**Background**

A university flight laboratory studies how insect-sized aircraft flap, glide and fall. It needs an untethered flapping-wing flyer: a free-flying research robot with two beating wings, a tail, and its own power and control. Each flyer is thrown by the laboratory's catapult, flies open loop in a netted hall, and is followed by cameras. Most flights end in a crash on matting, so flyers are used up and replaced.

**Goals**

- Mass ready to fly: 3.2 g.
- Mean thrust above the flyer's own weight.
- Wingbeat of 25 Hz, the rate that the laboratory's wing data cover.
- At least 90 s of flapping on one charge.
- Tail angle set by hand between flights, from level to at least 80° up, in steps of 7° or less, and held firmly in flight.
- At least 30 flights with crash landings before the flyer is scrapped.
- Commands by 2.4 GHz radio. Body motion, battery current and motor current are measured on board.

**Constraints**

- About 20 flyers a year.
- Span over the wings at most 180 mm. Length over everything, feet and camera markers included, at most 160 mm at any tail setting. The transport case sets both.
- On-board supply of 7.4 V nominal. It is charged in the flyer, and a person with tweezers must be able to cut it off completely.
- The battery can be replaced without opening the body.
- The catapult holds the flyer by a pin through a 2.4 mm hole that runs across the flyer, in its midplane and below the body.
- The flyer carries four reflective marker balls, 4.4 mm over their tape and 13 mg each, placed without symmetry so that the cameras can tell its attitude.
- It stands on its own feet before and after a flight.
- Use is indoors, in dry air at room temperature.

## Design

**Where 3.2 grams go**

Mass decides almost everything, so I start with the drive. A 6 mm coreless gearmotor that turns at 1,500 rpm, which is 25 Hz, weighs 1.217 g. One for each wing would make 2.43 g, and with two 0.377 g cells the whole 3.2 g is gone. So one motor drives both wings. Motor, cells, markers and battery connector come to 2.07 g, which leaves 1.13 g for structure, wings, boards, legs, wire and glue.

At 20 flyers a year no mould pays, and a printed shell with 0.4 mm walls would carry over twice the material of 0.15 mm sheet. I build from laser-cut flat plates with tabs, slots and cyanoacrylate. Nearly every piece must therefore be a flat outline, and most slots get 0.05 mm of play. The sheet is phenolic laminate. Carbon laminate is stiffer for its weight, but it conducts, and here it would lie close to soldered pads, thin leads and an antenna. The price is thickness: 0.3 or 0.5 mm where loads are high, such as wing cranks, root spars and leg brackets.

**One crank, two equal wingbeats**

I take the air's peak load as 0.065 N on each wing, 53 mm from its stroke axis: 0.065 × 53 = 3.4 N mm. Two rods from one crank pin to the two wings would be simplest, but the pin also swings 1.41 mm sideways, which lengthens one side's reach as it shortens the other's. The wings would beat out of step. Instead one rod drives a slider up and down, and two equal links pull the wing cranks.

The throw is 1.41 mm and the wing lever 2 mm, so the wings move asin(1.41/2) = 45° each way. At mid-stroke, where the air's load peaks, each link takes 3.4/2 = 1.7 N and the rod 3.4 N. The crank then needs 3.4 × 1.41 = 4.8 N mm at mid-stroke; the motor gives 7 at its peak. On average the two wings' drag is 2.4 N mm over 90° of stroke for every 180° of crank, which is 1.2 N mm against a rated 3. The gearhead's own bearings carry the crank, with the rod's middle only 1.8 mm beyond the boss. The crank is aluminium, pressed on the shaft's flat; a turned stainless pin is pressed into it.

The slider must not follow the rod sideways. At 11° of rod angle the side force is 3.4 × 1.41/7.4 = 0.65 N. Sliding rails would need play and would rub 50 times a second. Two folded film guides, one to the back panel and one to the rear floor, share the force without rubbing.

**Forty-five degrees in plastic film**

Film hinges weigh next to nothing. PET springs back from about 1.2% strain, which suits the small angles: a 0.3 mm leaf, 5 mm long, at the rod's foot bends 11° for 0.15 × 0.19/5 = 0.6%, before load. The wing pivot turns 45° each way. Even 0.1 mm film would need 0.05 × 0.785/0.012 = 3.3 mm of free length, longer than the 2 mm lever that it should pivot. So the wing pivots and the links' tops turn on 0.4 mm stainless needle tube in drilled eyes of 0.45 mm. The pivot's outer eyes stand 8.6 mm apart, in the motor plate and a frame behind the linkage. Two natural rubber strips beside each pivot slow the wing at the ends of its stroke.

Wing pitch needs no drive. The hinge line runs 4° forward toward the tip, so the air's load lies behind it and turns the wing until a stop catches it at 45° each way. The load's moment at the hinge is 0.065 × (53 − 5.65) = 3.1 N mm, which I give to a headed 0.4 mm steel pin. A 25 µm film above the pin is only the return spring. Its tail slides in a dry pocket, so that film and pin do not fight.

**Light surfaces, a tail that stays set, and crashes**

Each wing is a 0.15 mm frame with a 2.5 µm PET covering. A flat frame alone would flop, so ribs stand on edge on it, and a cedar spar, 1 mm thick and 1.8 mm high at the root, runs along the leading edge. I expect the tip to twist 4 to 7° under peak load, still to be tested.

The tailplane hinges on a film at the end of an open box boom. A friction hinge would slip in a crash or creep in flight. Two curved rockers with holes at 5 mm radius take a pin instead, in 6° steps from 0 to 90°. A rubber washer grips the pin.

The nose has two crossed hoops of 0.3 mm PET, which bend and recover. Legs and feet are 0.25 mm spring steel wire, joined by soft copper ankles that can be bent back. The catapult's 2.4 mm hole is in a 1 mm cedar tab, tenoned into the floor. The tab ends 1.7 mm below the hole and 6 mm above the ground. If it reached the ground, it would take some of the weight as the legs bend: a rear leg with a third of the weight, 0.012 N, on 34 mm of free wire of 38 N mm² stiffness gives by 0.012 × 34³/(3 × 38) = 4 mm.

**Power, wires and building order**

Two 8 mAh cells in series give 7.4 V and sit on foam tape behind the body, each with a 0.5 A fuse at its tab. A switch would add mass and still leave a charging socket to find room for. One keyed four-pole socket does both jobs: a plug with a wire loop joins the cells, and the charger's plug takes its place. A control board on top holds radio, motion sensor and battery measurement. A power board on the back holds the motor's regulator, motor driver and motor measurement. The motor makes its 1,500 rpm at 6.1 V, and 6 V would give only about 24.6 Hz. So the regulator's feedback resistor is chosen to bring 6.1 V to the motor under load, at about 5% more current from the cells than 6 V would take. Six short wires join them, and two 0.12 mm enamelled leads run along the left side to the motor. The antenna is a copper wire of about 31 mm, a quarter wave at 2.45 GHz.

I assemble from the motor outward: front floor, bulkheads, motor with crank; then the finished linkage from behind, its rod over the crank pin, and a washer glued on. Pivot frame, pivot pins and shell panels follow, and the panels shut the pins in. Boards, nose, battery mount, boom, tail, wings, legs and markers come next, and the cells last. To change a cell I peel it off and unsolder its tabs.

**Against the brief**

- Mass 3.2 g: missed. I estimate 3.75 g with wire and glue, to be weighed. The 0.3 and 0.5 mm laminate and the charging socket are among the causes. Structure, boards, legs, wire and glue would have to shrink by a third, from 1.68 to 1.13 g; will the buyer accept 3.75 g?
- Thrust above weight: to be tested. With the wings at 45°, the forward part of the peak load is 2 × 0.065 × 0.71 = 0.092 N, and half of that as a mean is 4.7 g. I count on 4 g, a reserve of only about 0.25 g.
- 25 Hz: met on paper, and to be tested. With 6.1 V the motor makes 1,500 rpm, and 1,500/60 = 25 Hz. The torque suffices on paper, at 4.8 of 7 N mm peak and 1.2 of 3 N mm mean, before friction. The test must also show whether the motor still gets its 6.1 V as the cells run down.
- 90 s: to be tested. 8 mAh at 0.19 A is about 150 s; I expect about two minutes in use.
- Tail trim: range and steps met, 0 to 90° in 6° steps. The firm hold is still open, since the 0.3 mm pin's play in its 0.35 and 0.4 mm holes lets the tail move nearly 1° each way. The holes must fit the pin more closely, and the hold is then to be tested.
- Thirty flights: to be tested. The guide films work at an estimated 0.9% strain, close to the limit, and they cannot be changed without opening the glued shell. That limit is for springing back, not for fatigue, so they must first run 30 × 90 × 25 = 67,500 beats on the bench.
- Radio and measurements: fitted; range to be tested, since nearby leads and cells detune the antenna and its matching parts must be trimmed on the first flyer.
- Span and length: met, at 160 mm of 180, and 144 mm of 160 with the tail level, its longest setting.
- Supply, charging and cut-off: met, except that the motor's peak isn't shown to suit fuses and socket. It takes about 0.45 A at 7.4 V, and at the same power their rated 0.5 A is reached at 0.45 × 7.4/0.5 = 6.7 V. The peak must be measured on run-down cells, and limited by the controller if it is higher. The cells have no protection chip, so the plug must be drawn after each flight. Left in, it drains them until the next charge can set them on fire, so the charger that goes with the flyers measures each cell first and refuses any below the maker's lowest voltage, and that cell is replaced.
- Battery change: met, with a soldering iron.
- Catapult hole, four markers: met in size and place. The cedar tab's strength in the throw isn't shown; it must be worked out once the laboratory gives the catapult's acceleration.
- Standing on its feet: met only in part. After some landings it stands only on command, and with empty cells it may not stand at all. The legs bend by about 4 mm, which leaves 2 mm under the catapult tab. But if the motor stops with the wings more than about 15° below level, their tips touch the floor first. A radio command then steps the motor on, a little at a time under the operator's eye, until the wings are up. The tips carry at most 0.018 N each, 74 mm out, which is 1.3 N mm against the air's 3.4. This comes before the plug is drawn, and a flyer with empty cells stays on its tips until it has been charged. That falls short of the brief: it needs longer legs or a catch that parks the wings up, neither of which is in the model yet, or the buyer's consent.
- Dry indoor use: met; the body is open to water.
- Twenty a year: met with laser-cut sheet and hand assembly.

**Half a gram too much**

The model that follows is the flyer of 3.75 g, without the lighter structure that 3.2 g asks for. The buyer's answer on mass holds up its release, and so do the open points above.

design.py (build123d, millimetres) builds the pieces and their assembly, and ends with product, the parts list, where each made piece names the folder of its shop programs. Its other words: bodies: what moves as one, the first standing still; joins: how the copies of a body hold; joints: a tree, each at 0 in the pose drawn; stops: copies that meet at the end of a range; loops: pins that close a linkage; springs: their two ends; cables: drawn only; order: each copy with the way it comes from, and how far; show: about six seconds of the product at work; yearly: how many are made in a year; spec: the ratings, loads, sizes and flows of such a product; drives: what moves each axis; balances: it walks, flies, swims or balances. Part 1 of 3:

FILE: design.py
"""Untethered flapping-wing flyer, about 3.75 g: one gearmotor beats two wings through a folded flexure linkage."""

from math import acos, atan2, cos, degrees, dist, hypot, radians, sin, sqrt, tan

from build123d import *

# x runs forward from the middle of the transmission, y to the flyer's left.

# Stock
CARBON = "phenolic laminate"
POLYIMIDE = "PET"
BALSA = "cedar"
TOUGH = "PET"  # the nose's two hoops, which bend in a crash where phenolic would shatter
SHEET = 0.15  # panels, frames and ribs
DOUBLE, THICK = 2 * SHEET, 0.5
WOOD = 1
SKIN = 0.07  # each face of a flexure laminate, with its sheet adhesive
LINK_FILM, LINK_GAP = 0.1, 1.2  # the flexure at a side link's foot, and its free length
ROD_FILM, ROD_GAP = 0.3, 5  # the rod's is a long leaf, which bears the drive's force while it bends
HINGE_FILM, HINGE_GAP = 0.025, 0.25  # pitch and tail hinges
PITCH_GAP = 1.4  # long enough for PET to spring back from the stops
COAT = 0.04  # silicone on the free length of the linkage's flexures
MEMBRANE = 0.0025  # wing and tail covering
ADHESIVE = 0.005  # double-sided film that bonds it
ROD_D = 0.3  # stalks and trim pin
HINGE_LAMINATE = 2 * SKIN + HINGE_FILM
ON_TAIL = HINGE_LAMINATE / 2 + DOUBLE  # upper face of the tailplane on its hinge leaf
GLUE = 0.05  # play of a slot
SLOT = SHEET + GLUE
NARROWEST = 0.75  # of a laser-cut slot, in thicknesses of its sheet
LAP = 1.5  # from a hinge line to the end of the film under a cap strip
TAB = 1.6

# Lay-up: skins and film are pressed flat on pins through a pair of holes in each leaf, which fix the hinge gaps
LAY_UP_D, LAY_UP_X = 0.4, 1.5
CAP_HOLE, LINK_HOLE, PITCH_HOLE, SHEATH_HOLE = 1.05, 1.3, 1.5, 3  # from the hinge line
POST_HOLE, BLADE_HOLE = 3.15, 3
KEY = 0.25  # a tab of sheet that fills such a hole

# No PET film bears 45 degrees each way under the wings' load, so pivots, link tops and pitch hinges turn on steel pins
# Each pin passes right through its joint and is shut in at both ends. It is a push fit in one pair of eyes and runs in silicone grease in the other; no glue is near it.
WIRE_D, TUBE_WALL = 0.4, 0.05  # the linkage's four pins are needle tube
RUNNING = 0.05  # play of a pin in its drilled eye
KNUCKLE_D, KNUCKLE_R = WIRE_D + RUNNING, 0.7  # a running eye's bore, and its outside
SIDE_PLAY = 0.05  # beside each eye of the linkage, set with shims; it keeps the slider from turning

STROKE = 16  # wings above level
PITCH = 6  # leading edges up
TRIM = 42  # tail above level

# Gearmotor
MOTOR_Z = 19.4
MOTOR_D = 6
GEAR_X = 3  # output face, close ahead of the crank
GEAR_LENGTH = 7.6
CAN_LENGTH = 10
CAP_LENGTH = 0.8
BOSS_D, BOSS_LENGTH = 3, 1.2
SHAFT_D, SHAFT_FLAT = 1.5, 0.45  # the flat's distance from the axis
TERMINAL_Y = 1.6
MOTOR_END = GEAR_X + GEAR_LENGTH + CAN_LENGTH + CAP_LENGTH

# Crank and rod
THROW = 1.41  # with the 2 mm lever it gives 90 degrees of stroke
CRANK_X, CRANK_THICK, HUB_R, BIG_END_R = 0.45, 1.21, 1.3, 0.9  # its rear face; it is cut from 0.048 inch sheet
SHAFT_TIGHT, PIN_TIGHT = 0.03, 0.01  # both are pressed in
EYE_D, EYE_PLAY = 0.8, 0.04  # drilled in crank and rod; the rod runs on the pin
PIN_D, JOURNAL_D, HEAD_D = EYE_D + PIN_TIGHT, EYE_D - EYE_PLAY, 1.1  # the crank pin's shank, journal and countersunk head
JOURNAL_LENGTH, PIN_LEAD = 0.85, 0.15
SPIGOT_D, SPIGOT_LENGTH, WASHER_D = 0.5, 0.25, 1.4  # the washer on the pin's end keeps the rod on
ROD_LENGTH = 7.4
ROD_THICK, ROD_HALF, EYE_R = THICK, 0.8, 1
BLADE_WIDTH, BLADE_SHOULDER, BLADE_NECK, BLADE_TIP = 4.8, 3.1, 4.4, 5.6  # from the middle of the rod flexure
POST_HEIGHT, POST_FOOT, POST_TENON = 2.8, 1, 1.1  # that middle above the platform; the post's foot below it
POST_HALF, POST_THICK = BLADE_WIDTH / 2 + 0.1, 2 * DOUBLE + ROD_FILM

# Slider, side links and wing cranks
WIDTH = 7.6  # along the stroke axes
PIVOT_Y, PIVOT_Z = 6.4, 18.7
LEVER = 2  # wing pivot to side link
CRANK_POST = 1.1  # wing crank's plate above its pins
CRANK_TOP, CRANK_INNER, CRANK_OUTER, CRANK_TAB = CRANK_POST + THICK, -2.3, 1.3, -0.9
RIB_X, RIB_WAIST, RIB_FOOT, RIB_TOP = (WIDTH + DOUBLE) / 2, -0.3, 0.7, 2.2
FRAME_X = RIB_X + DOUBLE + SIDE_PLAY  # motor plate and pivot frame carry the pivot pins
PIVOT_PIN_LENGTH, LINK_PIN_LENGTH = 9.7, 2 * RIB_X + DOUBLE
RUBBER, RUBBER_WIDTH = 0.5, 3  # a strip on each side of the pivot pin is the wing's spring, 1.2 N mm at the end of the stroke
LINK, LINK_WIDTH = 3.2, WIDTH - 2 * SIDE_PLAY
LINK_FORK, LINK_END = (0.7, 1.9), 2.3  # from its foot
LINK_EYE_X = (LINK_WIDTH - THICK) / 2
ARM_Y = 4.7
ARM_TABS = (-2, 2)
SLIDER_FRONT = 5.3
BEAMS_X, BEAM_TAB_Y = (-3.3, 4.7), 3.3
HALF_STROKE = 45
ARM_IN = ARM_Y + LINK_FILM / 2
PLATFORM_HALF = ARM_IN + SHEET
ARM_SLIT = (0.6, 1.5)  # its lower window, above the platform
YOKE_X, YOKE_DEPTH, YOKE_TONGUE, YOKE_FOOT = POST_HALF + DOUBLE / 2, 1.7, 1.2, POST_FOOT + 0.5

# Sarrus guide
# Two folds, one inside the other, share the rod's side force: the guide runs up to the back panel, the stay aft to the floor
GUIDE_WIDTH, GUIDE_LAP, GUIDE_Z, GUIDE_STILE, SHELF_TAB = 6, 0.6, 20.2, 1.6, 2.4
GUIDE_FILM, GUIDE_GAPS = 0.036, (0.7, 1.4, 1.1)  # between the skins at foot, knee and end; the knee's is measured round the corner
STAY_FILM, STAY_GAPS = 0.075, (0.7, 2.2, 1.9)
GUIDE_ROOM = GUIDE_WIDTH / 2 + 0.25

# Wing hinge and wing: (span from the stroke axis, distance aft of the hinge's middle)
HINGE_FROM, HINGE_TO = 3, 8.3
HINGE_MIDDLE = (HINGE_FROM + HINGE_TO) / 2
HINGE_WIDTH = HINGE_TO - HINGE_FROM - 2 * (DOUBLE + GLUE)
SWEEP = 4  # the hinge line runs forward of the span, so that the air's load lies behind it
HINGE_FRONT, HINGE_REAR = 2.4, 3.4
STOP_SPAN = 5.5
PITCH_STOP = 45
HORN = 1.7
# The pin takes the wing's 3.1 N mm, with 0.65 N on each lug. The film above it is only the spring: its tail slides in a sheath under the wing
FILM_RISE, FILM_WIDTH, FILM_TAIL = 0.4, 4.4, 2.1
SHEATH_WIDTH, SHEATH_END = HINGE_TO - HINGE_FROM, 2.6
UNDER_LEAF, ON_LEAF = FILM_RISE - 1.5 * SKIN, FILM_RISE + 1.5 * SKIN + SHEET  # the sheath's lower face and the wing frame's upper one, from the pin
ON_ARM = FILM_RISE - HINGE_LAMINATE / 2
END_PLAY = 0.1
EYES = (HINGE_FROM + DOUBLE / 2, HINGE_TO - DOUBLE / 2)
LUGS = (HINGE_FROM - END_PLAY - THICK / 2, HINGE_TO + END_PLAY + THICK / 2)
ARM_EDGE, EYE_ROOT = KNUCKLE_R + 0.1, 1.2  # ahead of the hinge line
PAD_EDGE, LUG_HEEL, LUG_TAIL, LUG_HEIGHT = KNUCKLE_R + 0.15, 1.35, 0.5, 1.3  # behind it; a lug runs on past the root spar
PAD_FROM, PAD_TO = LUGS[0] - THICK / 2, LUGS[1] + THICK / 2 + 0.1
HINGE_PIN_LENGTH, PIN_HEAD_D, PIN_HEAD = LUGS[1] - LUGS[0] + THICK, 0.8, 0.25
PIN_STOP = PAD_FROM - PIN_HEAD - END_PLAY  # the wing crank's edge, which shuts the head in
RIB_END, RIB_HOLE = 7.2, (6.4, CRANK_TOP + 0.1)
RIM = 0.3
PROUD = 0.1  # of a covering beyond its frame, so that the laser keeps off the frame
WING_ROOT, EDGE_END = (9.2, -5.7), (64.5, -8.5)
WING_RIM = [EDGE_END, (67, -8.2), (71.3, -5.4), (73.7, 0.4), (71.2, 7.4), (65.4, 12.2), (53, 19), (38, 21.7), (25, 18.8), (15.2, 12.6), (7.7, 4.3)]
WING_PAD = [(6.9, 3.7), (2, 3.9), (1.7, 3.6), (1.7, 2.7), (PAD_FROM, 2), (PAD_FROM, PAD_EDGE), (PAD_TO, PAD_EDGE)]  # along and aft of the hinge line
WING_BARE = [(6.9, 5.1), (8.5, 3.5), (PAD_TO, 1.5), (PAD_TO, 0.3), (1, 0.3), (1, 5.1)]  # the covering keeps off the hinge
WING_CORNER = (9.5, -5.2)
DEPTH, HALVING = 1.8, 0.6  # of the stiffeners at the root, and of the tenons that pass under them
GUSSET_REACH, GUSSET_TAB, RIB_TAB = 3, 2, 0.8  # a gusset on top joins the three that meet at the corner
# The leading spar is solid wood, stained black, so that the tip twists only 4 to 7 degrees under the air's peak load
ROOT_HEEL = 0.9  # the root spar, which the inner lug twists, is laminate and runs on past that lug
STIFFENERS = {  # from, to, thickness, heights along it, tabs in the frame
    "edge": (WING_CORNER, (64.4, -8), WOOD, ((GUSSET_REACH, DEPTH), (38, 1.4), (55, 0.3)), ()),
    "inner": (WING_CORNER, (37.9, 21.5), SHEET, ((8.5, DEPTH), (13, 1.1), (39, 0.3)), (4, 24)),
    "outer": ((46.1, -7.3), (65.2, 11.8), SHEET, ((2, 1.3), (27, 0.3)), (5, 19)),
    "root": ((2.8, 3.2), (15, -0.1), THICK, ((0, LUG_HEIGHT), (3, DEPTH), (8, DEPTH), (12, 1.4)), ()),
    "chord": (WING_CORNER, (9.3, 1.45), SHEET, ((GUSSET_REACH, DEPTH), (6, 1.4)), (3,)),  # closes the triangle at the root
}

# Shell
REAR, FRONT = -8, 10.9
BOTTOM, TOP = 13.6, 22.5
SIDE_IN, SIDE_Y, SIDE_OUT = PIVOT_Y - SHEET / 2, PIVOT_Y, PIVOT_Y + SHEET / 2
BACK_IN = REAR + SHEET
BACK_HALF = 7
NOTCH = (-4.6, 4.4)  # room for the wing cranks
WAIST = 2.8
SIDE_WINDOWS = [(-3.4, 3.3, 14.7, 15.9, 0.5), (5.5, 7.9, 17.5, 21.7, 0.7), (8.8, 10.1, 17.7, 21.6, 0.5), (-6.9, -5.5, 18.6, 21.7, 0.5)]  # from, to, from, to, corner
BACK_WINDOW = (2.9, 5.4, 15.6, 21.5, 0.7)
BULKHEAD_WINDOWS = [(3.7, 5.4, 20.2, 21.7, 0.6), (3.7, 5.4, 14.6, 18.4, 0.6)]
TOP_WINDOWS = [(-7.2, -5, 3, 0.6), (-3.6, 3.6, 1.6, 0.6), (5, 9.6, 2.6, 0.6), (11, 15.8, 1.5, 0.6)]  # under the board: from, to, half width, corner
SILL_FOOT, SILL_TOP, SILL_TENON = 16.4, PIVOT_Z - CRANK_POST, 1  # on each side panel, under the wing's pivot
EAR_FOOT, FRAME_TAB, FRAME_TOP_TAB_Y = SILL_FOOT - 0.5, 0.9, 3.3
FRAME_BRIDGE, FRAME_LEG = 21.65, (5, 5.9)  # the pivot frame arches over the guide and stands in the rear floor
BULKHEADS = (7.1, 10.4)
BULKHEAD_TAB_Z, BULKHEAD_TAB_Y, BULKHEAD_TAB = 15.7, 4.2, 2.6
MOTOR_PLATE_FOOT = 14.5  # the gearhead's seat next to the crank, which takes the rod's force
MOTOR_PLATE_WINDOW = (3.5, 5.7, 20.8, 21.9, 0.5)
FRAME_TAB_Z = MOTOR_PLATE_FOOT + FRAME_TAB / 2
SEAT_D, SEAT_MOUTH = MOTOR_D + GLUE, 3.4  # for the 6 mm gearmotor
CRADLE_FOOT, CRADLE_LAP, CRADLE_HOOK = 15, 15.7, 17.6
BACK_TABS_Z = (16.2, 20.3)
TOP_TABS_X = (-6.3, 8.7)
RING_X, RING_R = 17, 4
RING_BACK = RING_X - THICK / 2
TONGUE_HALF = 2.3
KEEL_HALF = 1.8  # the floor under the motor
NOSE = 27.9
HOOP_HALF, HOOP_IN, HOOP_BAND = 7.5, 6.1, 1.1
HOOP_TAB_Y = 4.7
HOOP_FROM = 14  # where the nose starts to narrow
BOW_HALF, BOW_BAND = 5.8, 0.9
LAUNCH_X, LAUNCH_THICK, TENON = (9.2, 17.8), WOOD, (11.6, 15.4)
LAUNCH_HOLE, LAUNCH_HOLE_D = (12.9, 9.1), 2.4  # for the launcher's pin
LAUNCH_FOOT = 6  # the tab's end above the ground; the legs bend by about 4 under the flyer's weight

# Boom and tail: (span, distance aft of the trim flexure)
BOOM_HALF = 2
BOOM_BOTTOM, BOOM_TOP = 18, 21.65
BOOM_Y = BOOM_HALF - SHEET / 2
BOOM_TAB = 2.8
RAIL, STRUT = 0.75, 0.6
STRUTS_X = (-36.9, -25, -13.3)
BRIDGE_X, BRIDGE_WIDTH = -18.6, 1.5  # a cross strip in the boom's top
TAIL_X, TAIL_Z = -46.2, BOOM_TOP + SHEET + HINGE_LAMINATE / 2
LEAF = 2.4
KEY_Y, KEY_AFT, KEY_WIDTH = 0.8, 1.3, 1
BOOM_END, LEAF_TAB_X = TAIL_X + 0.3, TAIL_X + KEY_AFT
BOOM_BAYS = list(zip((TAIL_X + 3.6, *STRUTS_X), (*STRUTS_X, REAR - 0.8)))
TAIL_HALF, TAIL_CHORD, TAIL_NOSE = 21, 24.7, 2.6
TAIL_RIM = 0.65
FIN_HEIGHT = 23.4  # fin and tailplane are of thicker sheet, so that they ring at 70 Hz, well above the wingbeat
FIN_TABS = (4, 15)
ROCKER_IN, ROCKER_OUT, ROCKER_HEEL = 4.45, 5.5, 8.6
ROCKER_PLAY = 0.2
ROCKER_Y = BOOM_HALF - SHEET - ROCKER_PLAY - SHEET / 2
ROCKER_TAB = 6.5
ROCKER_SLOTS, ROCKER_SLOT_ARC = (-50, -74), 14  # degrees
BRACE_AT, BRACE_WIDTH = (5, -2), 0.8
TRIM_R, TRIM_HOLE, TRIM_STEP, TRIM_MOST = 5, 0.35, 6, 90
LUG_HOLE = 0.4
TRIM_PIN_LENGTH, TRIM_PIN_OUT = 7.6, 2.6
GRIP_D, GRIP_BORE, GRIP_THICK = 1.3, 0.22, 0.3  # a rubber washer on the left lug keeps the pin in
PAD_HALF, PAD_END = 2.2, ROCKER_HEEL + 0.3
TAIL_BARE, STALK_PAD_R = (8, 3.5), 0.8  # the covering keeps off the hinge and the pad

# Cells and their mount
CELL_LENGTH, CELL_WIDTH, CELL_THICK, CELL_SEAL = 10, 7.6, 3, 1.6  # width and thickness
CELL_X, CELL_Y = -10, 3.9
CELL_TABS_Y, CELL_TAB_LENGTH, CELL_TAB_WIDTH = 1.8, 1.5, 1.5
FUSE_SIZE, FUSE_CAP = (1, 0.5, 0.35), 0.25  # 0402; one end cap is soldered on the cell's inner tab
GUARD_END, GUARD_HALF, GUARD_BAND = -21.8, 7.3, 1.1
GUARD_Z = BOOM_BOTTOM - 1.5 * SHEET
CELL_CRIMPS, CRIMP_PITCH = 15, 0.6  # ribs on each side seal
TRAY_X, TRAY_TONGUE, FLOOR_LIP, FLOOR_BAY = (-18, -8.75), -19.6, -12.2, -9  # the tray laps on the rear floor
TRAY_WINDOW = (-17.2, -11.2, 4, 6.3, 0.6)
TAPE, TAPE_LENGTH = 0.5, 4  # foam tape under the cells, which peels off again
CELL_Z = BOTTOM + SHEET + TAPE + CELL_THICK / 2  # 0.45 is left under the guard for tolerance and swelling
CELL_STOP_X, CELL_STOP_HALF, CELL_STOP_TAB_Y = CELL_X + SHEET / 2, 6.55, 3.5  # a wall between the cells and the power board
TAB_FOOT, TAB_TIP, TAB_THICK = (-CELL_LENGTH - CELL_SEAL + 0.3, 0), (-CELL_LENGTH - CELL_SEAL - 0.4, CELL_TAB_LENGTH), 0.2

# The link between the cells, under the tray: (across, forward) from the socket's middle
LINK_X, LINK_HALF, LINK_ENDS, LINK_BOARD = -19, 3.7, (-2.2, 2.2), 0.4
LINK_PADS = ((-2.5, -1.2), (-1.2, -1.2), (1.2, -1.2), (2.5, -1.2))  # on its back, under the cells: right cell minus and plus, left cell minus and plus
SOCKET_SIZE, SOCKET_MOUTH, POLE_PITCH = (5.4, 2.7, 1.75), -1.3, 0.8  # JST SUR, four poles
PLUG_NOSE, PLUG_HEAD, PLUG_KEY, PLUG_Z = (3.8, 1.8, 0.9), (5.4, 1, 1.4), (0.4, 0.25), 0.85
LOOP_D = 0.39  # AWG 32 stranded, over its insulation: the wire that the plug's slots are cut for

BOARD = 0.25
BOARD_Z = TOP + SHEET
BOARD_FRONT, BOARD_HALF = 10.3, 6.9
POWER_HALF = 6
RIBBON_END = -9.3
RIBBON = {name: 2.95 + 0.5 * k for k, name in enumerate(("MOTOR_VOLTS", "MOTOR_AMPS", "PWM", "+3V3", "GND", "VBAT"))}  # y of each conductor
RIBBON_X, RIBBON_Z = -8.5, 21.6  # its pads on the control board and on the power board
CELL_PADS = ((-7.3, 5.6), (-7.3, 4.7))  # plus, minus
MOTOR_PADS = ((5.25, 20.1), (5.25, 14.6))  # y and z on the power board
LEAD_D = 0.12  # enamelled copper
# The antenna is the copper loop over the left wing's root, a quarter wave at 2.45 GHz; the straight wire is its counterpoise, on the ground plane.
ANTENNA_AT, ANTENNA_D, ANTENNA_LEAN, ANTENNA_TAIL = (10, 6.1), 0.1, 14, 2.4
ANTENNA_BENDS = ((0.9, 69, 0.5), (15.8, -135, 1.2), (3.6, -22, 12))  # straight, angle and radius
COUNTERPOISE_AT, COUNTERPOISE_D, COUNTERPOISE_RISE = (-6.1, 5.7), 0.15, 43
COUNTERPOISE_ARMS, COUNTERPOISE_R = (1.2, 12), 0.5

# Legs: ankle (x, y), (bearing, slope) of leg and foot, bare wire toward each, and the bracket's distance from the ankle, its thickness and its offset
# The left rear leg mirrors the right one
LEG_D = 0.25
LEG_LENGTH, REAR_LEG_LENGTH, FRONT_FOOT, REAR_FOOT = 36.6, 34.7, 17, 21  # each front leg ends in the nose ring
ANKLE_D, ANKLE_R, ANKLE_LAP = 0.2, 1.5, 2
FRONT_LEG = dict(ankle=(43.8, 23.6), leg=(37, 24.5), foot=(10, 16), bare=(1, 2.2), post=29.5, bracket=DOUBLE, beside=(LEG_D + DOUBLE) / 2)
REAR_LEG = dict(ankle=(-27, 33.3), leg=(124, 16.3), foot=(96, 2), bare=(2.5, 2.8), post=32.8, bracket=THICK, beside=0)
POST_WIDTH, BRACKET_REACH = 0.5, 3.2
REAR_POSTS, REAR_POST_WIDTH, BRACKET_RIM = (0, -2.2), 0.8, 0.5  # a rear bracket is a closed frame, stronger than the wire in its fork

# Markers
MARKER_D, MARKER_GORES = 4.4, 8  # a 4 mm ball under its tape
LONG_STALK, SHORT_STALK = 15, 10  # the short ones are wire, as the saw cuts no rod under 15
FIN_STALK_AT, FIN_STALK_BEARING = (22.6, 21.4), 35.5
NOSE_STALK_AT, NOSE_STALK_BEARING = (16.2, 4.9), 97
TAIL_STALK_AT, TAIL_STALK_BEARING, TAIL_STALK_LAP = (16, 10.9), -77, 1
BOOM_STALK_AT, BOOM_STALK_BEARING = (-27.8, 1.9), 251
MARKERS_OUT = (12.8, 12.8, 7.8, 8.7)  # each ball's middle from the root of its stalk


# Placing
def level(z):
    """A plate that lies flat, its middle at z."""
    return Pos(0, 0, z)


def lengthwise(y):
    """A plate that is drawn in x and z, its middle at y."""
    return Location(Plane((0, y, 0), x_dir=(1, 0, 0), z_dir=(0, -1, 0)))


def across(x):
    """A plate that is drawn in y and z, its middle at x."""
    return Location(Plane((x, 0, 0), x_dir=(0, 1, 0), z_dir=(1, 0, 0)))


def both(place, turn_over=True):
    """The left place and the right one: a plate is turned over, anything else end for end."""
    p = Plane(place)
    origin, x, z = (Vector(v.X, -v.Y, v.Z) for v in (p.origin, p.x_dir, p.z_dir))
    return [place, Location(Plane(origin, x, -z) if turn_over else Plane(origin, -x, z))]


def faces_of(*places, film, thickness=SKIN):
    """The two skins of a laminate at each place."""
    return [place * level(side * (film + thickness) / 2) for place in places for side in (1, -1)]


def hinge(point, angle):
    """A flexure line along x through (y, z); the link leaves it along its own y."""
    return Location((0, *point), (angle, 0, 0))


def cross_hinge(point, angle):
    """A flexure line along y through (distance aft, z)."""
    return Rot(0, 0, 90) * hinge(point, angle)


def heading(a, b):
    return degrees(atan2(b[1] - a[1], b[0] - a[0]))


def step(point, length, angle):
    return (point[0] + length * cos(radians(angle)), point[1] + length * sin(radians(angle)))


def elbow(a, first, b, second):
    """Where links of these lengths from a and from b meet, left of the way from a to b."""
    d = hypot(b[0] - a[0], b[1] - a[1])
    return step(a, first, heading(a, b) + degrees(acos((first**2 + d**2 - second**2) / (2 * first * d))))


def swept(span, aft):
    """A point that is measured along and aft of the pitch hinge's line, on the wing or its crank."""
    return step(step((HINGE_MIDDLE, 0), span - HINGE_MIDDLE, -SWEEP), aft, 90 - SWEEP)


def way(bearing, rise):
    return Vector(cos(radians(bearing)) * cos(radians(rise)), sin(radians(bearing)) * cos(radians(rise)), sin(radians(rise)))


def pointing(start, direction):
    return Location(Plane(start, z_dir=direction))


PIVOT = (PIVOT_Y, PIVOT_Z)


def link_ends(stroke):
    top = step(PIVOT, -LEVER, stroke)
    return top, (ARM_Y, top[1] - sqrt(LINK**2 - (top[0] - ARM_Y) ** 2))


LINK_TOP, LINK_FOOT = link_ends(STROKE)
LINK_ANGLE = heading(LINK_FOOT, LINK_TOP)
MID_PLATFORM = MOTOR_Z - ROD_LENGTH - POST_HEIGHT
ARM_HEIGHT = (link_ends(HALF_STROKE)[1][1] + link_ends(-HALF_STROKE)[1][1]) / 2 - MID_PLATFORM
PLATFORM_Z = LINK_FOOT[1] - ARM_HEIGHT  # its upper face
ROD_FOOT = (0, PLATFORM_Z + POST_HEIGHT)
CRANK_PIN = elbow((0, MOTOR_Z), THROW, ROD_FOOT, ROD_LENGTH)
CRANK_ANGLE = heading((0, MOTOR_Z), CRANK_PIN)
ROD_ANGLE = heading(ROD_FOOT, CRANK_PIN)


def fold_lines(film, gaps, aft, anchor, z):
    """Foot, knee and end of a fold, in (distance aft, z); at mid-stroke its lower link is upright and its upper one level. Its two films butt inside the upper link."""
    rise, lap = GUIDE_LAP + gaps[0] / 2, GUIDE_LAP + gaps[2] / 2
    foot, end = (aft, PLATFORM_Z + rise), (-anchor - lap, z)
    links = (z - MID_PLATFORM - rise, end[0] - aft)
    knee = elbow(foot, links[0], end, links[1])
    lower, upper = heading(foot, knee), heading(knee, end)
    butt = links[1] / 2 + (gaps[1] - gaps[2]) / 4
    return dict(film=film, gaps=gaps, links=links, foot=cross_hinge(foot, 90), lower=cross_hinge(foot, lower), upper=cross_hinge(knee, upper),
                last=cross_hinge(end, upper), end=cross_hinge(end, 0),
                main_film=(film, GUIDE_WIDTH, (rise, links[0], butt), gaps[:2], (lower - 90, upper - lower), (0, -90)),
                end_film=(film, GUIDE_WIDTH, (links[1] - butt, lap), gaps[2:], (-upper,), (0,)))


GUIDE_AFT = YOKE_X + DOUBLE / 2 + SHEET + GUIDE_FILM / 2
GUIDE = fold_lines(GUIDE_FILM, GUIDE_GAPS, GUIDE_AFT, BACK_IN, GUIDE_Z)
STAY = fold_lines(STAY_FILM, STAY_GAPS, GUIDE_AFT + THICK + (GUIDE_FILM + STAY_FILM) / 2, FLOOR_LIP, BOTTOM - DOUBLE - THICK - STAY_FILM / 2)
SHELF_Z = GUIDE_Z - (GUIDE_FILM + THICK) / 2

# Flexures: thickness, width, lengths between the ends and the hinge lines, free lengths, folds in the pose, folds at rest
# PET springs back from 1.2% of strain. Under the loads of flight the link's film takes 0.6%, and those of rod, guide, stay and pitch about 1%.
FLEXURES = {
    "pivot": (RUBBER, RUBBER_WIDTH, (2 * CRANK_POST, CRANK_TOP + 0.1), (2 * CRANK_POST,), (STROKE,), (0,)),
    "link": (LINK_FILM, LINK_WIDTH, (LAP, LINK_END), (LINK_GAP,), (LINK_ANGLE - 90,), (0,)),
    "rod": (ROD_FILM, BLADE_WIDTH, (POST_HEIGHT + POST_FOOT, BLADE_TIP), (ROD_GAP,), (ROD_ANGLE - 90,), (0,)),
    "guide": GUIDE["main_film"],
    "guide end": GUIDE["end_film"],
    "stay": STAY["main_film"],
    "stay end": STAY["end_film"],
    "pitch": (HINGE_FILM, FILM_WIDTH, (HINGE_FRONT, FILM_TAIL), (PITCH_GAP,), (-PITCH,), (0,)),
    "tail": (HINGE_FILM, 2 * (BOOM_HALF - SLOT), (LEAF, LEAF), (HINGE_GAP,), (TRIM,), (TRIM_MOST / 2,)),
}


def leg_lines(ankle, leg, foot, bare, post, bracket, beside):
    """The ankle wire bends about apex and touches the floor; leg and foot lie along it, inside the bend."""
    up, out = -way(leg[0], -leg[1]), way(*foot)
    bend = 180 - up.get_angle(out)
    normal, middle = out.cross(up).normalized(), (up + out).normalized()
    sag = ANKLE_R * sqrt(1 - normal.Z**2) - middle.Z * ANKLE_R / cos(radians(bend / 2))
    apex = Vector(*ankle, ANKLE_D / 2 + sag)
    corner = apex + middle * ((ANKLE_D + LEG_D) / 2 / cos(radians(bend / 2)))
    return dict(bend=bend, arms=[b + ANKLE_LAP for b in bare], wire=Location(Plane(apex, -up, -normal)),
                leg=pointing(corner + up * bare[0], up), foot=pointing(corner + out * bare[1], out),
                post=corner + up * (post / cos(radians(leg[1]))), bearing=leg[0], slope=leg[1], bracket=bracket, beside=beside)


FRONT_LINES, REAR_LINES = leg_lines(**FRONT_LEG), leg_lines(**REAR_LEG)


def bracket_place(lines):
    """The bracket stands upright, beside its leg or astride it; it is drawn in reach from the post, and z."""
    side = way(lines["bearing"] - 90, 0)
    return Location(Plane(Vector(lines["post"].X, lines["post"].Y, 0) - side * lines["beside"], way(lines["bearing"], 0), side))


# Sketching
def patch(x0, x1, y0, y1, radius=0, mode=Mode.ADD):
    with Locations(((x0 + x1) / 2, (y0 + y1) / 2)):
        if radius:
            RectangleRounded(abs(x1 - x0), abs(y1 - y0), radius, mode=mode)
        else:
            Rectangle(abs(x1 - x0), abs(y1 - y0), mode=mode)


def window(x0, x1, y0, y1, radius=0):
    patch(x0, x1, y0, y1, radius, Mode.SUBTRACT)


def tabs(points, width, height, mode=Mode.ADD):
    with Locations(*points):
        Rectangle(width, height, mode=mode)


def slots(points, width, height):
    tabs(points, width + GLUE, height + GLUE, Mode.SUBTRACT)


def holes(points, diameter=LAY_UP_D, mode=Mode.SUBTRACT):
    with Locations(*points):
        Circle(diameter / 2, mode=mode)


def pairs(x, *rows):
    return [(side * x, y) for y in rows for side in (1, -1)]


def shape(points, radius=0, mode=Mode.ADD):
    face = Face(Wire.make_polygon([(x, y, 0) for x, y in points]))
    face = face if face.normal_at().Z > 0 else -face
    add(face.fillet_2d(radius, face.vertices()) if radius else face, mode=mode)


def bar(a, b, first, last, mode=Mode.ADD, past=0):
    """A strip from a to b, and on past both, that tapers from one width to the other."""
    a, b, side = step(a, -past, heading(a, b)), step(b, past, heading(a, b)), heading(a, b) + 90
    shape([step(a, first / 2, side), step(a, -first / 2, side), step(b, -last / 2, side), step(b, last / 2, side)], mode=mode)


def round_corners(sketch, radius):
    """Each face of the sketch, with the corners between its long straight sides rounded."""
    faces = []
    for face in sketch.faces():
        sides = [edge for edge in face.edges().filter_by(GeomType.LINE) if edge.length > 6 * radius]
        corners = [v for v in face.vertices() if sum(v in edge.vertices() for edge in sides) == 2]
        faces.append(face.fillet_2d(radius, corners) if corners else face)
    return faces


def plate(sketch, thickness=SHEET):
    with BuildPart() as part:
        extrude(sketch.sketch, thickness / 2, dir=(0, 0, 1), both=True)
    return part.part


def rod(length, diameter=ROD_D):
    with BuildPart() as part:
        with BuildSketch():
            Circle(diameter / 2)
        extrude(amount=length)
    return part.part


# Bought units
def make_gearhead():
    with BuildPart() as part:
        with BuildSketch():
            Circle(MOTOR_D / 2)
        extrude(amount=GEAR_LENGTH)
        with BuildSketch():
            Circle(BOSS_D / 2)
        extrude(amount=-BOSS_LENGTH)
        chamfer(part.edges().filter_by(GeomType.CIRCLE).filter_by_position(Axis.Z, -BOSS_LENGTH, 0).sort_by(SortBy.RADIUS)[-1], 0.3)
        with BuildSketch(Plane.XY.offset(-BOSS_LENGTH)):
            Circle((SHAFT_D + RUNNING) / 2)
        extrude(amount=3, mode=Mode.SUBTRACT)
    return part.part


def make_motor_can():
    with BuildPart() as part:
        with BuildSketch():
            Circle(MOTOR_D / 2)
        extrude(amount=CAN_LENGTH)
        with BuildSketch(Plane.XY.offset(CAN_LENGTH)):  # crimps
            with PolarLocations(MOTOR_D / 2, 4, 45):
                Rectangle(0.3, 0.7)
        extrude(amount=-0.6, mode=Mode.SUBTRACT)
    return part.part


def make_brush_cap():
    with BuildPart() as part:
        with BuildSketch():
            Circle(MOTOR_D / 2 - 0.1)
        extrude(amount=CAP_LENGTH)
        fillet(part.edges().group_by(Axis.Z)[-1], 0.3)
        with BuildSketch(Plane.XY.offset(CAP_LENGTH)):  # rear bearing and the two terminals
            Circle(0.8)
            tabs([(-TERMINAL_Y, 0), (TERMINAL_Y, 0)], 0.8, 1.4)
        extrude(amount=0.3)
        fillet(part.edges().group_by(Axis.Z)[-1], 0.2)  # the terminals are tinned
    return part.part


def make_motor_shaft():
    with BuildPart() as part:
        with BuildSketch():
            Circle(SHAFT_D / 2)
        extrude(amount=GEAR_X - CRANK_X + 2)
        with BuildSketch():  # the flat is as long as the crank is thick, and its end is the crank's shoulder
            patch(SHAFT_FLAT, SHAFT_D, -SHAFT_D, SHAFT_D)
        extrude(amount=CRANK_THICK, mode=Mode.SUBTRACT)
    return part.part


def make_cell():
    with BuildPart() as part:
        Box(CELL_LENGTH, CELL_WIDTH - 0.8, CELL_THICK, align=(Align.MAX, Align.CENTER, Align.CENTER))
        fillet(part.edges(), 0.7)
        with BuildSketch():  # sealed rim of the pouch
            patch(-CELL_LENGTH - CELL_SEAL, -0.8, -CELL_WIDTH / 2, CELL_WIDTH / 2, 0.4)
        extrude(amount=0.15, both=True)
        with BuildSketch():  # side seals, folded down
            tabs([(-CELL_LENGTH / 2 - 1, side * (CELL_WIDTH / 2 - 0.1)) for side in (1, -1)], CELL_LENGTH - 0.6, 0.2)
        extrude(amount=-1.2)
        with BuildSketch(Plane.XY.offset(-0.3)):  # their crimp
            with Locations((-CELL_LENGTH / 2 - 1, 0)):
                with GridLocations(CRIMP_PITCH, CELL_WIDTH, CELL_CRIMPS, 2):
                    Rectangle(CRIMP_PITCH / 2, 0.16)
        extrude(amount=-0.9, mode=Mode.SUBTRACT)
        with BuildSketch(Plane.XZ):  # terminal tabs, bent up
            bar(TAB_FOOT, TAB_TIP, TAB_THICK, TAB_THICK)
        tab = extrude(amount=CELL_TAB_WIDTH / 2, both=True, mode=Mode.PRIVATE)
        with Locations((0, CELL_TABS_Y), (0, -CELL_TABS_Y)):
            add(tab)
    return part.part


def make_cell_fuse():
    with BuildPart() as part:
        length, width, height = FUSE_SIZE
        with Locations((0, 0, height / 2)):
            Box(length - 2 * FUSE_CAP, width - 0.06, height - 0.06)
            with GridLocations(length - FUSE_CAP, 0, 2, 1):  # end caps
                Box(FUSE_CAP, width, height)
    return part.part


def plug_nose(play):
    """Seen along the plug; two ribs on one side key it."""
    width, _, height = PLUG_NOSE
    with BuildSketch() as sketch:
        tabs([(0, PLUG_Z)], width + play, height + play)
        tabs(pairs((width - PLUG_KEY[0]) / 2, PLUG_Z + height / 2), PLUG_KEY[0] + play, 2 * PLUG_KEY[1] + play)
    return sketch.sketch


def make_link_socket():
    """Drawn from its mouth."""
    with BuildPart() as part:
        Box(*SOCKET_SIZE, align=(Align.CENTER, Align.MIN, Align.MIN))
        with BuildSketch(Plane.XZ):
            add(plug_nose(RUNNING))
        extrude(amount=-PLUG_NOSE[1] - RUNNING, mode=Mode.SUBTRACT)
    return part.part


def make_link_plug():
    with BuildPart() as part:
        with BuildSketch(Plane.XZ):
            add(plug_nose(0))
        extrude(amount=-PLUG_NOSE[1])
        chamfer(part.edges().group_by(Axis.Y)[-1].filter_by(Axis.X).sort_by(Axis.Z)[0], 0.2)
        with Locations((0, 0, PLUG_Z)):
            Box(*PLUG_HEAD, align=(Align.CENTER, Align.MAX, Align.CENTER))
    return part.part


def make_marker():
    with BuildPart() as part:
        gores = [(MARKER_D / 2, k * 360 / MARKER_GORES, 360 / MARKER_GORES - 5) for k in range(MARKER_GORES)]
        for radius, start, angle in [(MARKER_D / 2 - 0.18, 1, 360), *gores]:  # a core under gores of tape, with seams between them
            with BuildSketch(Plane.XZ.rotated((0, 0, start))):
                Circle(radius)
                window(-MARKER_D, (ROD_D + GLUE) / 2 + 0.15 * (angle < 360), -MARKER_D, MARKER_D)
            revolve(axis=Axis.Z, revolution_arc=angle)
    return part.part


# Flexures
def crease_radius(fold, gap):
    return gap / 2 / tan(radians(abs(fold)) / 2)


def key_slots():
    return [(side * KEY_Y, KEY_AFT) for side in (1, -1)]


def blade_outline():
    """Its neck runs up the rod's fork, flush with the rod's faces."""
    half = [(BLADE_WIDTH / 2, ROD_GAP / 2), (BLADE_WIDTH / 2, BLADE_SHOULDER), (ROD_THICK / 2, BLADE_NECK), (ROD_THICK / 2, BLADE_TIP)]
    return half + [(-x, y) for x, y in reversed(half)]


def link_cuts(mode):
    """The notches at its top corners locate the eyes."""
    holes(pairs(YOKE_X, LINK_HOLE), mode=mode)
    tabs(pairs(LINK_WIDTH / 2, LINK_END), 2 * THICK, 2 * (LINK_END - LINK_FORK[1]), mode)


def fold_span(lines, link):
    """From where to where a link of a fold has skins."""
    return lines["gaps"][link] / 2, lines["links"][link] - lines["gaps"][link + 1] / 2


def fold_holes(lines, link):
    """A pair for each film in the link."""
    start, end = fold_span(lines, link)
    return pairs((GUIDE_WIDTH - GUIDE_STILE) / 2, *(start + (end - start) * share for share in ((0.25, 0.75) if link else (0.5,))))


def fold_cuts(lines, link, mode):
    start, end = fold_span(lines, link)
    holes(fold_holes(lines, link), mode=mode)
    if end - start > GUIDE_WIDTH:
        patch(GUIDE_STILE - GUIDE_WIDTH / 2, GUIDE_WIDTH / 2 - GUIDE_STILE, start + GUIDE_STILE, end - GUIDE_STILE, 0.6, mode)


def leaf_cuts(name, leaf):
    """What is cut out of one leaf of a film, drawn from its hinge line."""
    lines = GUIDE if "guide" in name else STAY
    with BuildSketch() as sketch:
        match name, leaf:
            case "link", 0:
                holes(pairs(YOKE_X, CAP_HOLE), mode=Mode.ADD)
            case "link", 1:
                link_cuts(Mode.ADD)
            case "rod", 0:
                holes(pairs(LAY_UP_X, POST_HOLE), mode=Mode.ADD)
            case "rod", 1:
                patch(-BLADE_WIDTH, BLADE_WIDTH, BLADE_SHOULDER, BLADE_TIP)
                shape(blade_outline(), mode=Mode.SUBTRACT)
                holes(pairs(LAY_UP_X, BLADE_HOLE), mode=Mode.ADD)
            case "guide" | "stay", 1 | 2:
                fold_cuts(lines, leaf - 1, Mode.ADD)
            case "guide end" | "stay end", 0:
                holes([(x, lines["links"][1] - y) for x, y in fold_holes(lines, 1)], mode=Mode.ADD)
            case "pitch", 0:
                holes(pairs(LAY_UP_X, PITCH_HOLE), mode=Mode.ADD)
            case "tail", 1:
                tabs(key_slots(), SLOT, KEY_WIDTH + GLUE)
            case _:
                return []
    return sketch.sketch.faces()


def flexure(name):
    """A strip with its first hinge line on the x axis: it comes in along y and folds toward z."""
    film, width, lengths, gaps, folds, _ = FLEXURES[name]
    with BuildPart() as part:
        with BuildSketch(Plane.YZ):
            with BuildLine():
                ends = []
                for side in (film / 2, -film / 2):
                    start = last = (-lengths[0], side)
                    at, angle = (0, 0), 0
                    for fold, gap, length in zip(folds, gaps, lengths[1:]):
                        radius = crease_radius(fold, gap) * (1 if fold > 0 else -1)
                        centre = step(step(at, -gap / 2, angle), radius, angle + 90)
                        arc = [step(centre, side - radius, angle + 90 + fold * k) for k in (0, 0.5, 1)]
                        Line(last, arc[0])
                        ThreePointArc(*arc)
                        last, at, angle = arc[-1], step(at, length, angle + fold), angle + fold
                    ends.append((start, step(at, side, angle + 90)))
                    Line(last, ends[-1][1])
                for a, b in zip(*ends):
                    Line(a, b)
            make_face()
        extrude(amount=width / 2, both=True)
        leaves, at, angle = [Rot(0, 0, 180)], (0, 0), 0
        for fold, length in zip(folds, lengths[1:]):
            leaves.append(hinge(at, angle + fold))
            at, angle = step(at, length, angle + fold), angle + fold
        for leaf, place in enumerate(leaves):
            for face in leaf_cuts(name, leaf):
                extrude(place * face, film, both=True, mode=Mode.SUBTRACT)
    return part.part


def make_pivot_flexure():
    return flexure("pivot")


def make_link_flexure():
    return flexure("link")


def make_rod_flexure():
    return flexure("rod")


def make_guide_flexure():
    return flexure("guide")


def make_guide_end_flexure():
    return flexure("guide end")


def make_stay_flexure():
    return flexure("stay")


def make_stay_end_flexure():
    return flexure("stay end")


def make_pitch_flexure():
    return flexure("pitch")


def make_tail_flexure():
    return flexure("tail")


def skin(width, start, end, pins):
    with BuildSketch() as sketch:
        patch(-width / 2, width / 2, start, end)
        holes(pins)
    return plate(sketch, SKIN)


def make_cap_strip():
    return skin(LINK_WIDTH, LINK_GAP / 2, LAP, pairs(YOKE_X, CAP_HOLE))


def make_link_skin():
    with BuildSketch() as sketch:
        patch(-LINK_WIDTH / 2, LINK_WIDTH / 2, LINK_GAP / 2, LINK_END)
        link_cuts(Mode.SUBTRACT)
    return plate(sketch, SKIN)


def make_link_eye():
    """Drawn from the link's foot; its fork straddles the link."""
    with BuildSketch() as sketch:
        bar((LINK_FORK[0], 0), (LINK, 0), 1, 2 * KNUCKLE_R)
        holes([(LINK, 0)], 2 * KNUCKLE_R, Mode.ADD)
        holes([(LINK, 0)], KNUCKLE_D)
        tabs([(0, 0)], 2 * LINK_FORK[1], LINK_FILM + 2 * SKIN + GLUE, Mode.SUBTRACT)
    return plate(sketch, THICK)


def tube_pin(length):
    with BuildPart() as part:
        with BuildSketch():
            Circle(WIRE_D / 2)
            Circle(WIRE_D / 2 - TUBE_WALL, mode=Mode.SUBTRACT)
        extrude(amount=length)
    return part.part


def make_link_pin():
    return tube_pin(LINK_PIN_LENGTH)


def make_pivot_pin():
    return tube_pin(PIVOT_PIN_LENGTH)


def fold_skin(lines, link):
    with BuildSketch() as sketch:
        patch(-GUIDE_WIDTH / 2, GUIDE_WIDTH / 2, *fold_span(lines, link))
        fold_cuts(lines, link, Mode.SUBTRACT)
    return plate(sketch, SKIN)


def make_lower_guide_skin():
    return fold_skin(GUIDE, 0)


def make_upper_guide_skin():
    return fold_skin(GUIDE, 1)


def make_lower_stay_skin():
    return fold_skin(STAY, 0)


def make_upper_stay_skin():
    return fold_skin(STAY, 1)


def guide_strip(thickness, tab=0):
    """Lies on a film's lap, flush with its end."""
    with BuildSketch() as sketch:
        Rectangle(GUIDE_WIDTH, GUIDE_LAP)
        if tab:
            tabs([(0, GUIDE_LAP / 2)], tab, 2 * SHEET)
    return plate(sketch, thickness)


def make_guide_cap():
    return guide_strip(SHEET)


def make_guide_spacer():
    return guide_strip(THICK)


def make_guide_shelf():
    return guide_strip(THICK, SHELF_TAB)


def make_post_skin():
    """Two of them, with the rod flexure between, are a beam from yoke to yoke."""
    with BuildSketch() as sketch:
        foot = POST_HEIGHT + POST_FOOT
        patch(-POST_HALF, POST_HALF, ROD_GAP / 2, foot)
        tabs([(0, foot - POST_TENON / 2)], 2 * (POST_HALF + DOUBLE), POST_TENON)
        holes(pairs(LAY_UP_X, POST_HOLE))
    return plate(sketch, DOUBLE)


def make_blade_skin():
    with BuildSketch() as sketch:
        shape(blade_outline())
        holes(pairs(LAY_UP_X, BLADE_HOLE))
    return plate(sketch)


# Crank and rod
def crank_outline():
    with BuildSketch() as sketch:
        Circle(HUB_R)
        with Locations((THROW, 0)):
            Circle(BIG_END_R)
        make_hull()
    return sketch


def shaft_seat():
    """For the gearmotor's 1.5 mm shaft with its flat."""
    with BuildSketch() as sketch:
        Circle((SHAFT_D - SHAFT_TIGHT) / 2)
        window(SHAFT_FLAT - SHAFT_TIGHT / 2, SHAFT_D, -SHAFT_D, SHAFT_D)
    return sketch.sketch


def make_crank():
    with BuildPart() as part:
        add(plate(crank_outline(), CRANK_THICK))
        extrude(shaft_seat(), CRANK_THICK, both=True, mode=Mode.SUBTRACT)
        with Locations((THROW, 0, CRANK_THICK / 2)):
            CounterSinkHole(EYE_D / 2, HEAD_D / 2, counter_sink_angle=90)
    return part.part


def make_crank_pin():
    """Drawn from the crank's rear face. It is pressed in from the front, where the gearhead's boss then covers its head."""
    with BuildPart() as part:
        with BuildSketch(Plane.XZ):
            end, neck = -JOURNAL_LENGTH - SPIGOT_LENGTH, CRANK_THICK - (HEAD_D - PIN_D) / 2
            shape([(0, end), (SPIGOT_D / 2, end), (SPIGOT_D / 2, -JOURNAL_LENGTH), (JOURNAL_D / 2, -JOURNAL_LENGTH), (JOURNAL_D / 2, -PIN_LEAD), (PIN_D / 2, 0),
                   (PIN_D / 2, neck), (HEAD_D / 2, CRANK_THICK), (0, CRANK_THICK)])
        revolve(axis=Axis.Z)
    return part.part


def make_washer():
    with BuildSketch() as sketch:
        Circle(WASHER_D / 2)
        Circle((SPIGOT_D + GLUE) / 2, mode=Mode.SUBTRACT)
    return plate(sketch)


def make_connecting_rod():
    """Drawn from the middle of its flexure up; the fork takes the blade."""
    with BuildSketch() as sketch:
        patch(-ROD_HALF, ROD_HALF, ROD_GAP / 2, ROD_LENGTH)
        with Locations((0, ROD_LENGTH)):
            Circle(EYE_R)
            Circle(EYE_D / 2, mode=Mode.SUBTRACT)
        tabs([(0, 0)], ROD_FILM + 2 * SHEET + GLUE, 2 * BLADE_TIP, Mode.SUBTRACT)
    return plate(sketch, ROD_THICK)


# Slider
def make_platform():
    with BuildSketch() as sketch:
        patch(-WIDTH / 2, SLIDER_FRONT, -PLATFORM_HALF, PLATFORM_HALF)
        slots([(0, 0)], 2 * YOKE_X + DOUBLE, 2 * YOKE_TONGUE)
        slots([(x, side * (PLATFORM_HALF - SHEET / 2)) for x in ARM_TABS for side in (1, -1)], TAB, SHEET)
        slots([(x, side * BEAM_TAB_Y) for x in BEAMS_X for side in (1, -1)], SHEET, TAB)
        window(-2.1, 2.1, -3.7, 3.7, 0.6)
    return plate(sketch)


def make_slider_arm():
    """Drawn up from the platform."""
    with BuildSketch() as sketch:
        patch(-WIDTH / 2, WIDTH / 2, 0, ARM_HEIGHT - LINK_GAP / 2)
        shape([(0, 0), (SLIDER_FRONT, 0), (SLIDER_FRONT, 2.5), (WIDTH / 2, 3.8), (0, 3.8)])
        tabs([(x, 0) for x in ARM_TABS], TAB, 2 * SHEET)
        window(-3.1, 4.1, *ARM_SLIT, 0.4)
        for side in (1, -1):
            window(side * 0.4, side * 2.4, 2.4, ARM_HEIGHT - LAP - 0.4, 0.5)
        holes(pairs(YOKE_X, ARM_HEIGHT - CAP_HOLE))
    return plate(sketch)

def make_slider_yoke():
    """Stands on the platform; it carries the rod's force from the post to both arms, and its keys set the link flexures' height on them."""
    with BuildSketch() as sketch:
        lap, top, cap = ARM_HEIGHT - LAP - GLUE, ARM_HEIGHT - LINK_GAP / 2, ARM_IN - LINK_FILM - SKIN
        shape([(0, -YOKE_FOOT), (YOKE_TONGUE - 0.2, -YOKE_FOOT), (YOKE_TONGUE, -POST_FOOT), (YOKE_TONGUE, 0), (ARM_IN, 0), (ARM_IN, lap), (cap, lap), (cap, top), (cap - 0.4, top),
               (ARM_IN - 0.9, YOKE_DEPTH + 0.5), (ARM_IN - 1.4, YOKE_DEPTH), (0, YOKE_DEPTH)])
        patch(cap, PLATFORM_HALF, ARM_HEIGHT - CAP_HOLE - KEY / 2, ARM_HEIGHT - CAP_HOLE + KEY / 2)
        tabs([(ARM_IN, sum(ARM_SLIT) / 2)], 2 * SHEET, ARM_SLIT[1] - ARM_SLIT[0] - GLUE)
        mirror(about=Plane.YZ)
        slots([(0, POST_TENON / 2 - POST_FOOT)], POST_THICK, POST_TENON)
    return plate(sketch, DOUBLE)


def make_slider_beam():
    """Lies under the platform; its ears keep the arms square."""
    with BuildSketch() as sketch:
        ear = PLATFORM_HALF + 1.1
        shape([(0, -0.9), (ear, -0.9), (ear, 0.3), (PLATFORM_HALF + 0.3, 1.3), (PLATFORM_HALF, 1.3), (PLATFORM_HALF, -SHEET), (0, -SHEET)])
        tabs([(BEAM_TAB_Y, -SHEET)], TAB, 2 * SHEET)
        with Locations((PLATFORM_HALF + 0.55, -0.2)):
            Circle(0.25, mode=Mode.SUBTRACT)
        mirror(about=Plane.YZ)
    return plate(sketch)


# Wing crank and pitch hinge
def make_wing_crank():
    with BuildSketch() as sketch:
        half = WIDTH / 2
        arm = [swept(RIB_END, -HINGE_FRONT), swept(HINGE_TO, -HINGE_FRONT), swept(HINGE_TO, -ARM_EDGE), swept(PIN_STOP, -ARM_EDGE), swept(PIN_STOP, PIN_HEAD_D / 2)]
        shape([(CRANK_INNER, -half), (RIB_END, -half), *arm, (CRANK_OUTER, 2), (CRANK_OUTER, half), (CRANK_INNER, half)])
        tabs([(CRANK_TAB, 0)], TAB, WIDTH + 2 * DOUBLE)
        slots(pairs((THICK + RUBBER) / 2, 0), RUBBER, RUBBER_WIDTH)
        bar(swept(STOP_SPAN, -HINGE_FRONT), swept(STOP_SPAN, -WIDTH), DOUBLE + GLUE, DOUBLE + GLUE, Mode.SUBTRACT)
        for span in EYES:
            bar(swept(span, -EYE_ROOT), swept(span, 0), DOUBLE + GLUE, DOUBLE + GLUE, Mode.SUBTRACT)
    return plate(sketch, THICK)


def crank_cheek(*outer):
    """Drawn from the wing's pivot: an eye for each pin, and a slot for the wing crank's tab."""
    shape([(-LEVER - KNUCKLE_R, 0), (-LEVER, RIB_WAIST), (0, RIB_WAIST), (KNUCKLE_R, 0), *outer, (0, RIB_TOP), (CRANK_INNER + 0.3, RIB_TOP - 0.1), (CRANK_INNER - 0.1, CRANK_TOP)])
    holes([(0, 0), (-LEVER, 0)], 2 * KNUCKLE_R, Mode.ADD)
    holes([(0, 0), (-LEVER, 0)], WIRE_D)
    slots([(CRANK_TAB, CRANK_POST + THICK / 2)], TAB, THICK)


def make_crank_rib():
    with BuildSketch() as sketch:
        crank_cheek((HINGE_FROM, RIB_FOOT), (RIB_END, RIB_FOOT), (RIB_END, RIB_TOP))
        holes([RIB_HOLE], WIRE_D)
    return plate(sketch, DOUBLE)


def make_crank_gusset():
    with BuildSketch() as sketch:
        crank_cheek((CRANK_OUTER, CRANK_POST), (CRANK_OUTER, CRANK_TOP))
    return plate(sketch, DOUBLE)


def make_front_hinge_skin():
    return skin(HINGE_WIDTH, -HINGE_FRONT, -PITCH_GAP / 2, pairs(LAY_UP_X, -PITCH_HOLE))


def make_rear_hinge_skin():
    return skin(SHEATH_WIDTH, PITCH_GAP / 2, HINGE_REAR, pairs(LAY_UP_X, SHEATH_HOLE))


def make_hinge_spacer():
    """Between the rear skins it leaves a dry pocket, in which the film's tail slides 0.4 in and 0.25 out."""
    with BuildSketch() as sketch:
        patch(-SHEATH_WIDTH / 2, SHEATH_WIDTH / 2, PITCH_GAP / 2, HINGE_REAR)
        tabs([(0, 0)], FILM_WIDTH + 2 * END_PLAY, 2 * SHEATH_END, Mode.SUBTRACT)
        holes(pairs(LAY_UP_X, SHEATH_HOLE))
    return plate(sketch, SKIN)


def make_hinge_eye():
    """Drawn about the pitch axis; its fork straddles the arm."""
    under = ON_ARM - THICK
    with BuildSketch() as sketch:
        Circle(KNUCKLE_R)
        shape([(0, KNUCKLE_R), (-EYE_ROOT, ON_ARM + 0.6), (-HINGE_FRONT, ON_ARM + 0.45), (-HINGE_FRONT, under - 0.45), (-EYE_ROOT, under - 0.65), (0, -KNUCKLE_R)])
        window(-WIDTH, -EYE_ROOT, ON_ARM + GLUE / 2, under - GLUE / 2)
        holes([(0, 0)], KNUCKLE_D)
    return plate(sketch, DOUBLE)


def hinge_lug(span):
    """Drawn about the pitch axis; its heel sits in a notch of the wing's pad, and its tail is halved with the root spar."""
    front, back = crossing(lug_line(span), THICK, STIFFENERS["root"][:2], THICK)
    top = ON_LEAF + LUG_HEIGHT
    with BuildSketch() as sketch:
        Circle(KNUCKLE_R)
        shape([step((0, 0), KNUCKLE_R, -60), (LUG_HEEL, UNDER_LEAF), (LUG_HEEL, ON_LEAF), (back + LUG_TAIL, ON_LEAF), (back + LUG_TAIL, top), (front - LUG_TAIL, top),
               step((0, 0), KNUCKLE_R, 120)])
        window(front, back, ON_LEAF + HALVING, top + 1)
        holes([(0, 0)], WIRE_D)
    return plate(sketch, THICK)


def make_hinge_lug():
    return hinge_lug(LUGS[0])


def make_outer_lug():
    return hinge_lug(LUGS[1])


def make_hinge_pin():
    """Drawn from under its head."""
    with BuildPart() as part:
        add(rod(HINGE_PIN_LENGTH, WIRE_D))
        with BuildSketch():
            Circle(PIN_HEAD_D / 2)
        extrude(amount=-PIN_HEAD)
    return part.part


def make_pitch_stop():
    """Straddles the arm and the pin; the wing's root swings between its horns."""
    high, low, dip = FILM_RISE + (HINGE_LAMINATE + GLUE) / 2, ON_ARM - THICK - GLUE / 2, -WIRE_D / 2 - 0.15
    top = step(step((0, 0), HORN, PITCH_STOP), ON_LEAF, 90 + PITCH_STOP)
    foot = step(step((0, 0), HORN, -PITCH_STOP), UNDER_LEAF, 90 - PITCH_STOP)
    slope, front = tan(radians(PITCH_STOP)), 0.1 - WIDTH / 2
    with BuildSketch() as sketch:
        shape([(front, high + 0.5), (front, low - 0.5), step(foot, 0.5, -PITCH_STOP - 90), foot, (foot[0] - (dip - foot[1]) / slope, dip), (-ARM_EDGE / 2, dip), (-ARM_EDGE, low),
               (-HINGE_FRONT, low), (-HINGE_FRONT, high), (top[0] - (top[1] - high) / slope, high), top, step(top, 0.5, PITCH_STOP + 90)])
    return plate(sketch, DOUBLE)


# Wing
def wing_outline(root):
    with BuildSketch() as sketch:
        with BuildLine():
            Spline(*WING_RIM)
            Polyline(WING_RIM[-1], *(swept(*point) for point in root), WING_ROOT, EDGE_END)
        make_face()
    return sketch.sketch


def lug_line(span):
    return swept(span, 0), swept(span, LUG_HEEL)


def tab_slot(name, at):
    a, b, thickness, *_ = STIFFENERS[name]
    bar(*(step(a, at + way * RIB_TAB / 2, heading(a, b)) for way in (-1, 1)), thickness + GLUE, thickness + GLUE, Mode.SUBTRACT, GLUE / 2)


def make_wing_frame():
    with BuildSketch() as panes:
        add(wing_outline([WING_PAD[-1]]))
        offset(amount=-RIM)
        bar(WING_ROOT, EDGE_END, 2.4, 2 * WOOD, Mode.SUBTRACT)
        bar(*STIFFENERS["inner"][:2], 0.75, 0.5, Mode.SUBTRACT, 0.5)
        bar(*STIFFENERS["outer"][:2], 0.6, 0.5, Mode.SUBTRACT, 1)
        bar(*STIFFENERS["root"][:2], 1.2, 1, Mode.SUBTRACT)
        bar(WING_ROOT, WING_RIM[-1], 2.2, 2.2, Mode.SUBTRACT)
        bar(*STIFFENERS["chord"][:2], 1.9, 1.5, Mode.SUBTRACT)
    with BuildSketch() as sketch:
        add(wing_outline(WING_PAD))
        add(round_corners(panes.sketch, 0.45), mode=Mode.SUBTRACT)
        for span in LUGS:
            bar(*lug_line(span), THICK + GLUE, THICK + GLUE, Mode.SUBTRACT)
        for name, (*_, frame_tabs) in STIFFENERS.items():
            for at in frame_tabs:
                tab_slot(name, at)
        holes([swept(HINGE_MIDDLE + x, aft) for x, aft in pairs(LAY_UP_X, SHEATH_HOLE)])
    return plate(sketch)


def covering(outline, bare):
    """The bare patch at its root is cut out before the frame is bonded on; the rest is trimmed afterwards, just outside the frame."""
    with BuildSketch() as sketch:
        add(outline)
        offset(amount=PROUD)
        add(bare, mode=Mode.SUBTRACT)
    return plate(sketch, MEMBRANE)


def wing_bare():
    with BuildSketch() as sketch:
        shape([swept(*point) for point in WING_BARE])
    return sketch.sketch


def make_wing_membrane():
    return covering(wing_outline([WING_PAD[-1]]), wing_bare())


def crossing(own_line, own, line, thickness):
    """From where to where, along a strip of its own thickness, a strip on that line passes it."""
    a, b = own_line
    angle = radians(heading(*line) - heading(a, b))
    at = dist(a, line[0]) * sin(radians(heading(*line) - heading(a, line[0]))) / sin(angle)
    half = (thickness + GLUE + own * abs(cos(angle))) / abs(sin(angle)) / 2
    return at - half, at + half


def meeting(name, other):
    return crossing(STIFFENERS[name][:2], STIFFENERS[name][2], STIFFENERS[other][:2], STIFFENERS[other][2])


def stiffener(name, start, end=None, tenon=None, notches=(), top_tab=False):
    """Drawn along its line on the frame. Its tenon passes under the next stiffener, and others pass through its notches."""
    _, _, thickness, heights, frame_tabs = STIFFENERS[name]
    end = end or heights[-1][0]
    with BuildSketch() as sketch:
        ridge = [point for point in heights if start < point[0] < end]
        shape([(start, heights[0][1]), (start, 0), (end, 0), (end, heights[-1][1]), *reversed(ridge)])
        if tenon:
            patch(*tenon, 0, HALVING)
        for notch in notches:
            window(*notch, -1, HALVING + GLUE / 2)
        if frame_tabs:
            tabs([(at, 0) for at in frame_tabs] + [(GUSSET_TAB, DEPTH)] * top_tab, RIB_TAB, 2 * SHEET)
    return plate(sketch, thickness)


def make_edge_stiffener():
    return stiffener("edge", -0.25, notches=[meeting("edge", "outer")])
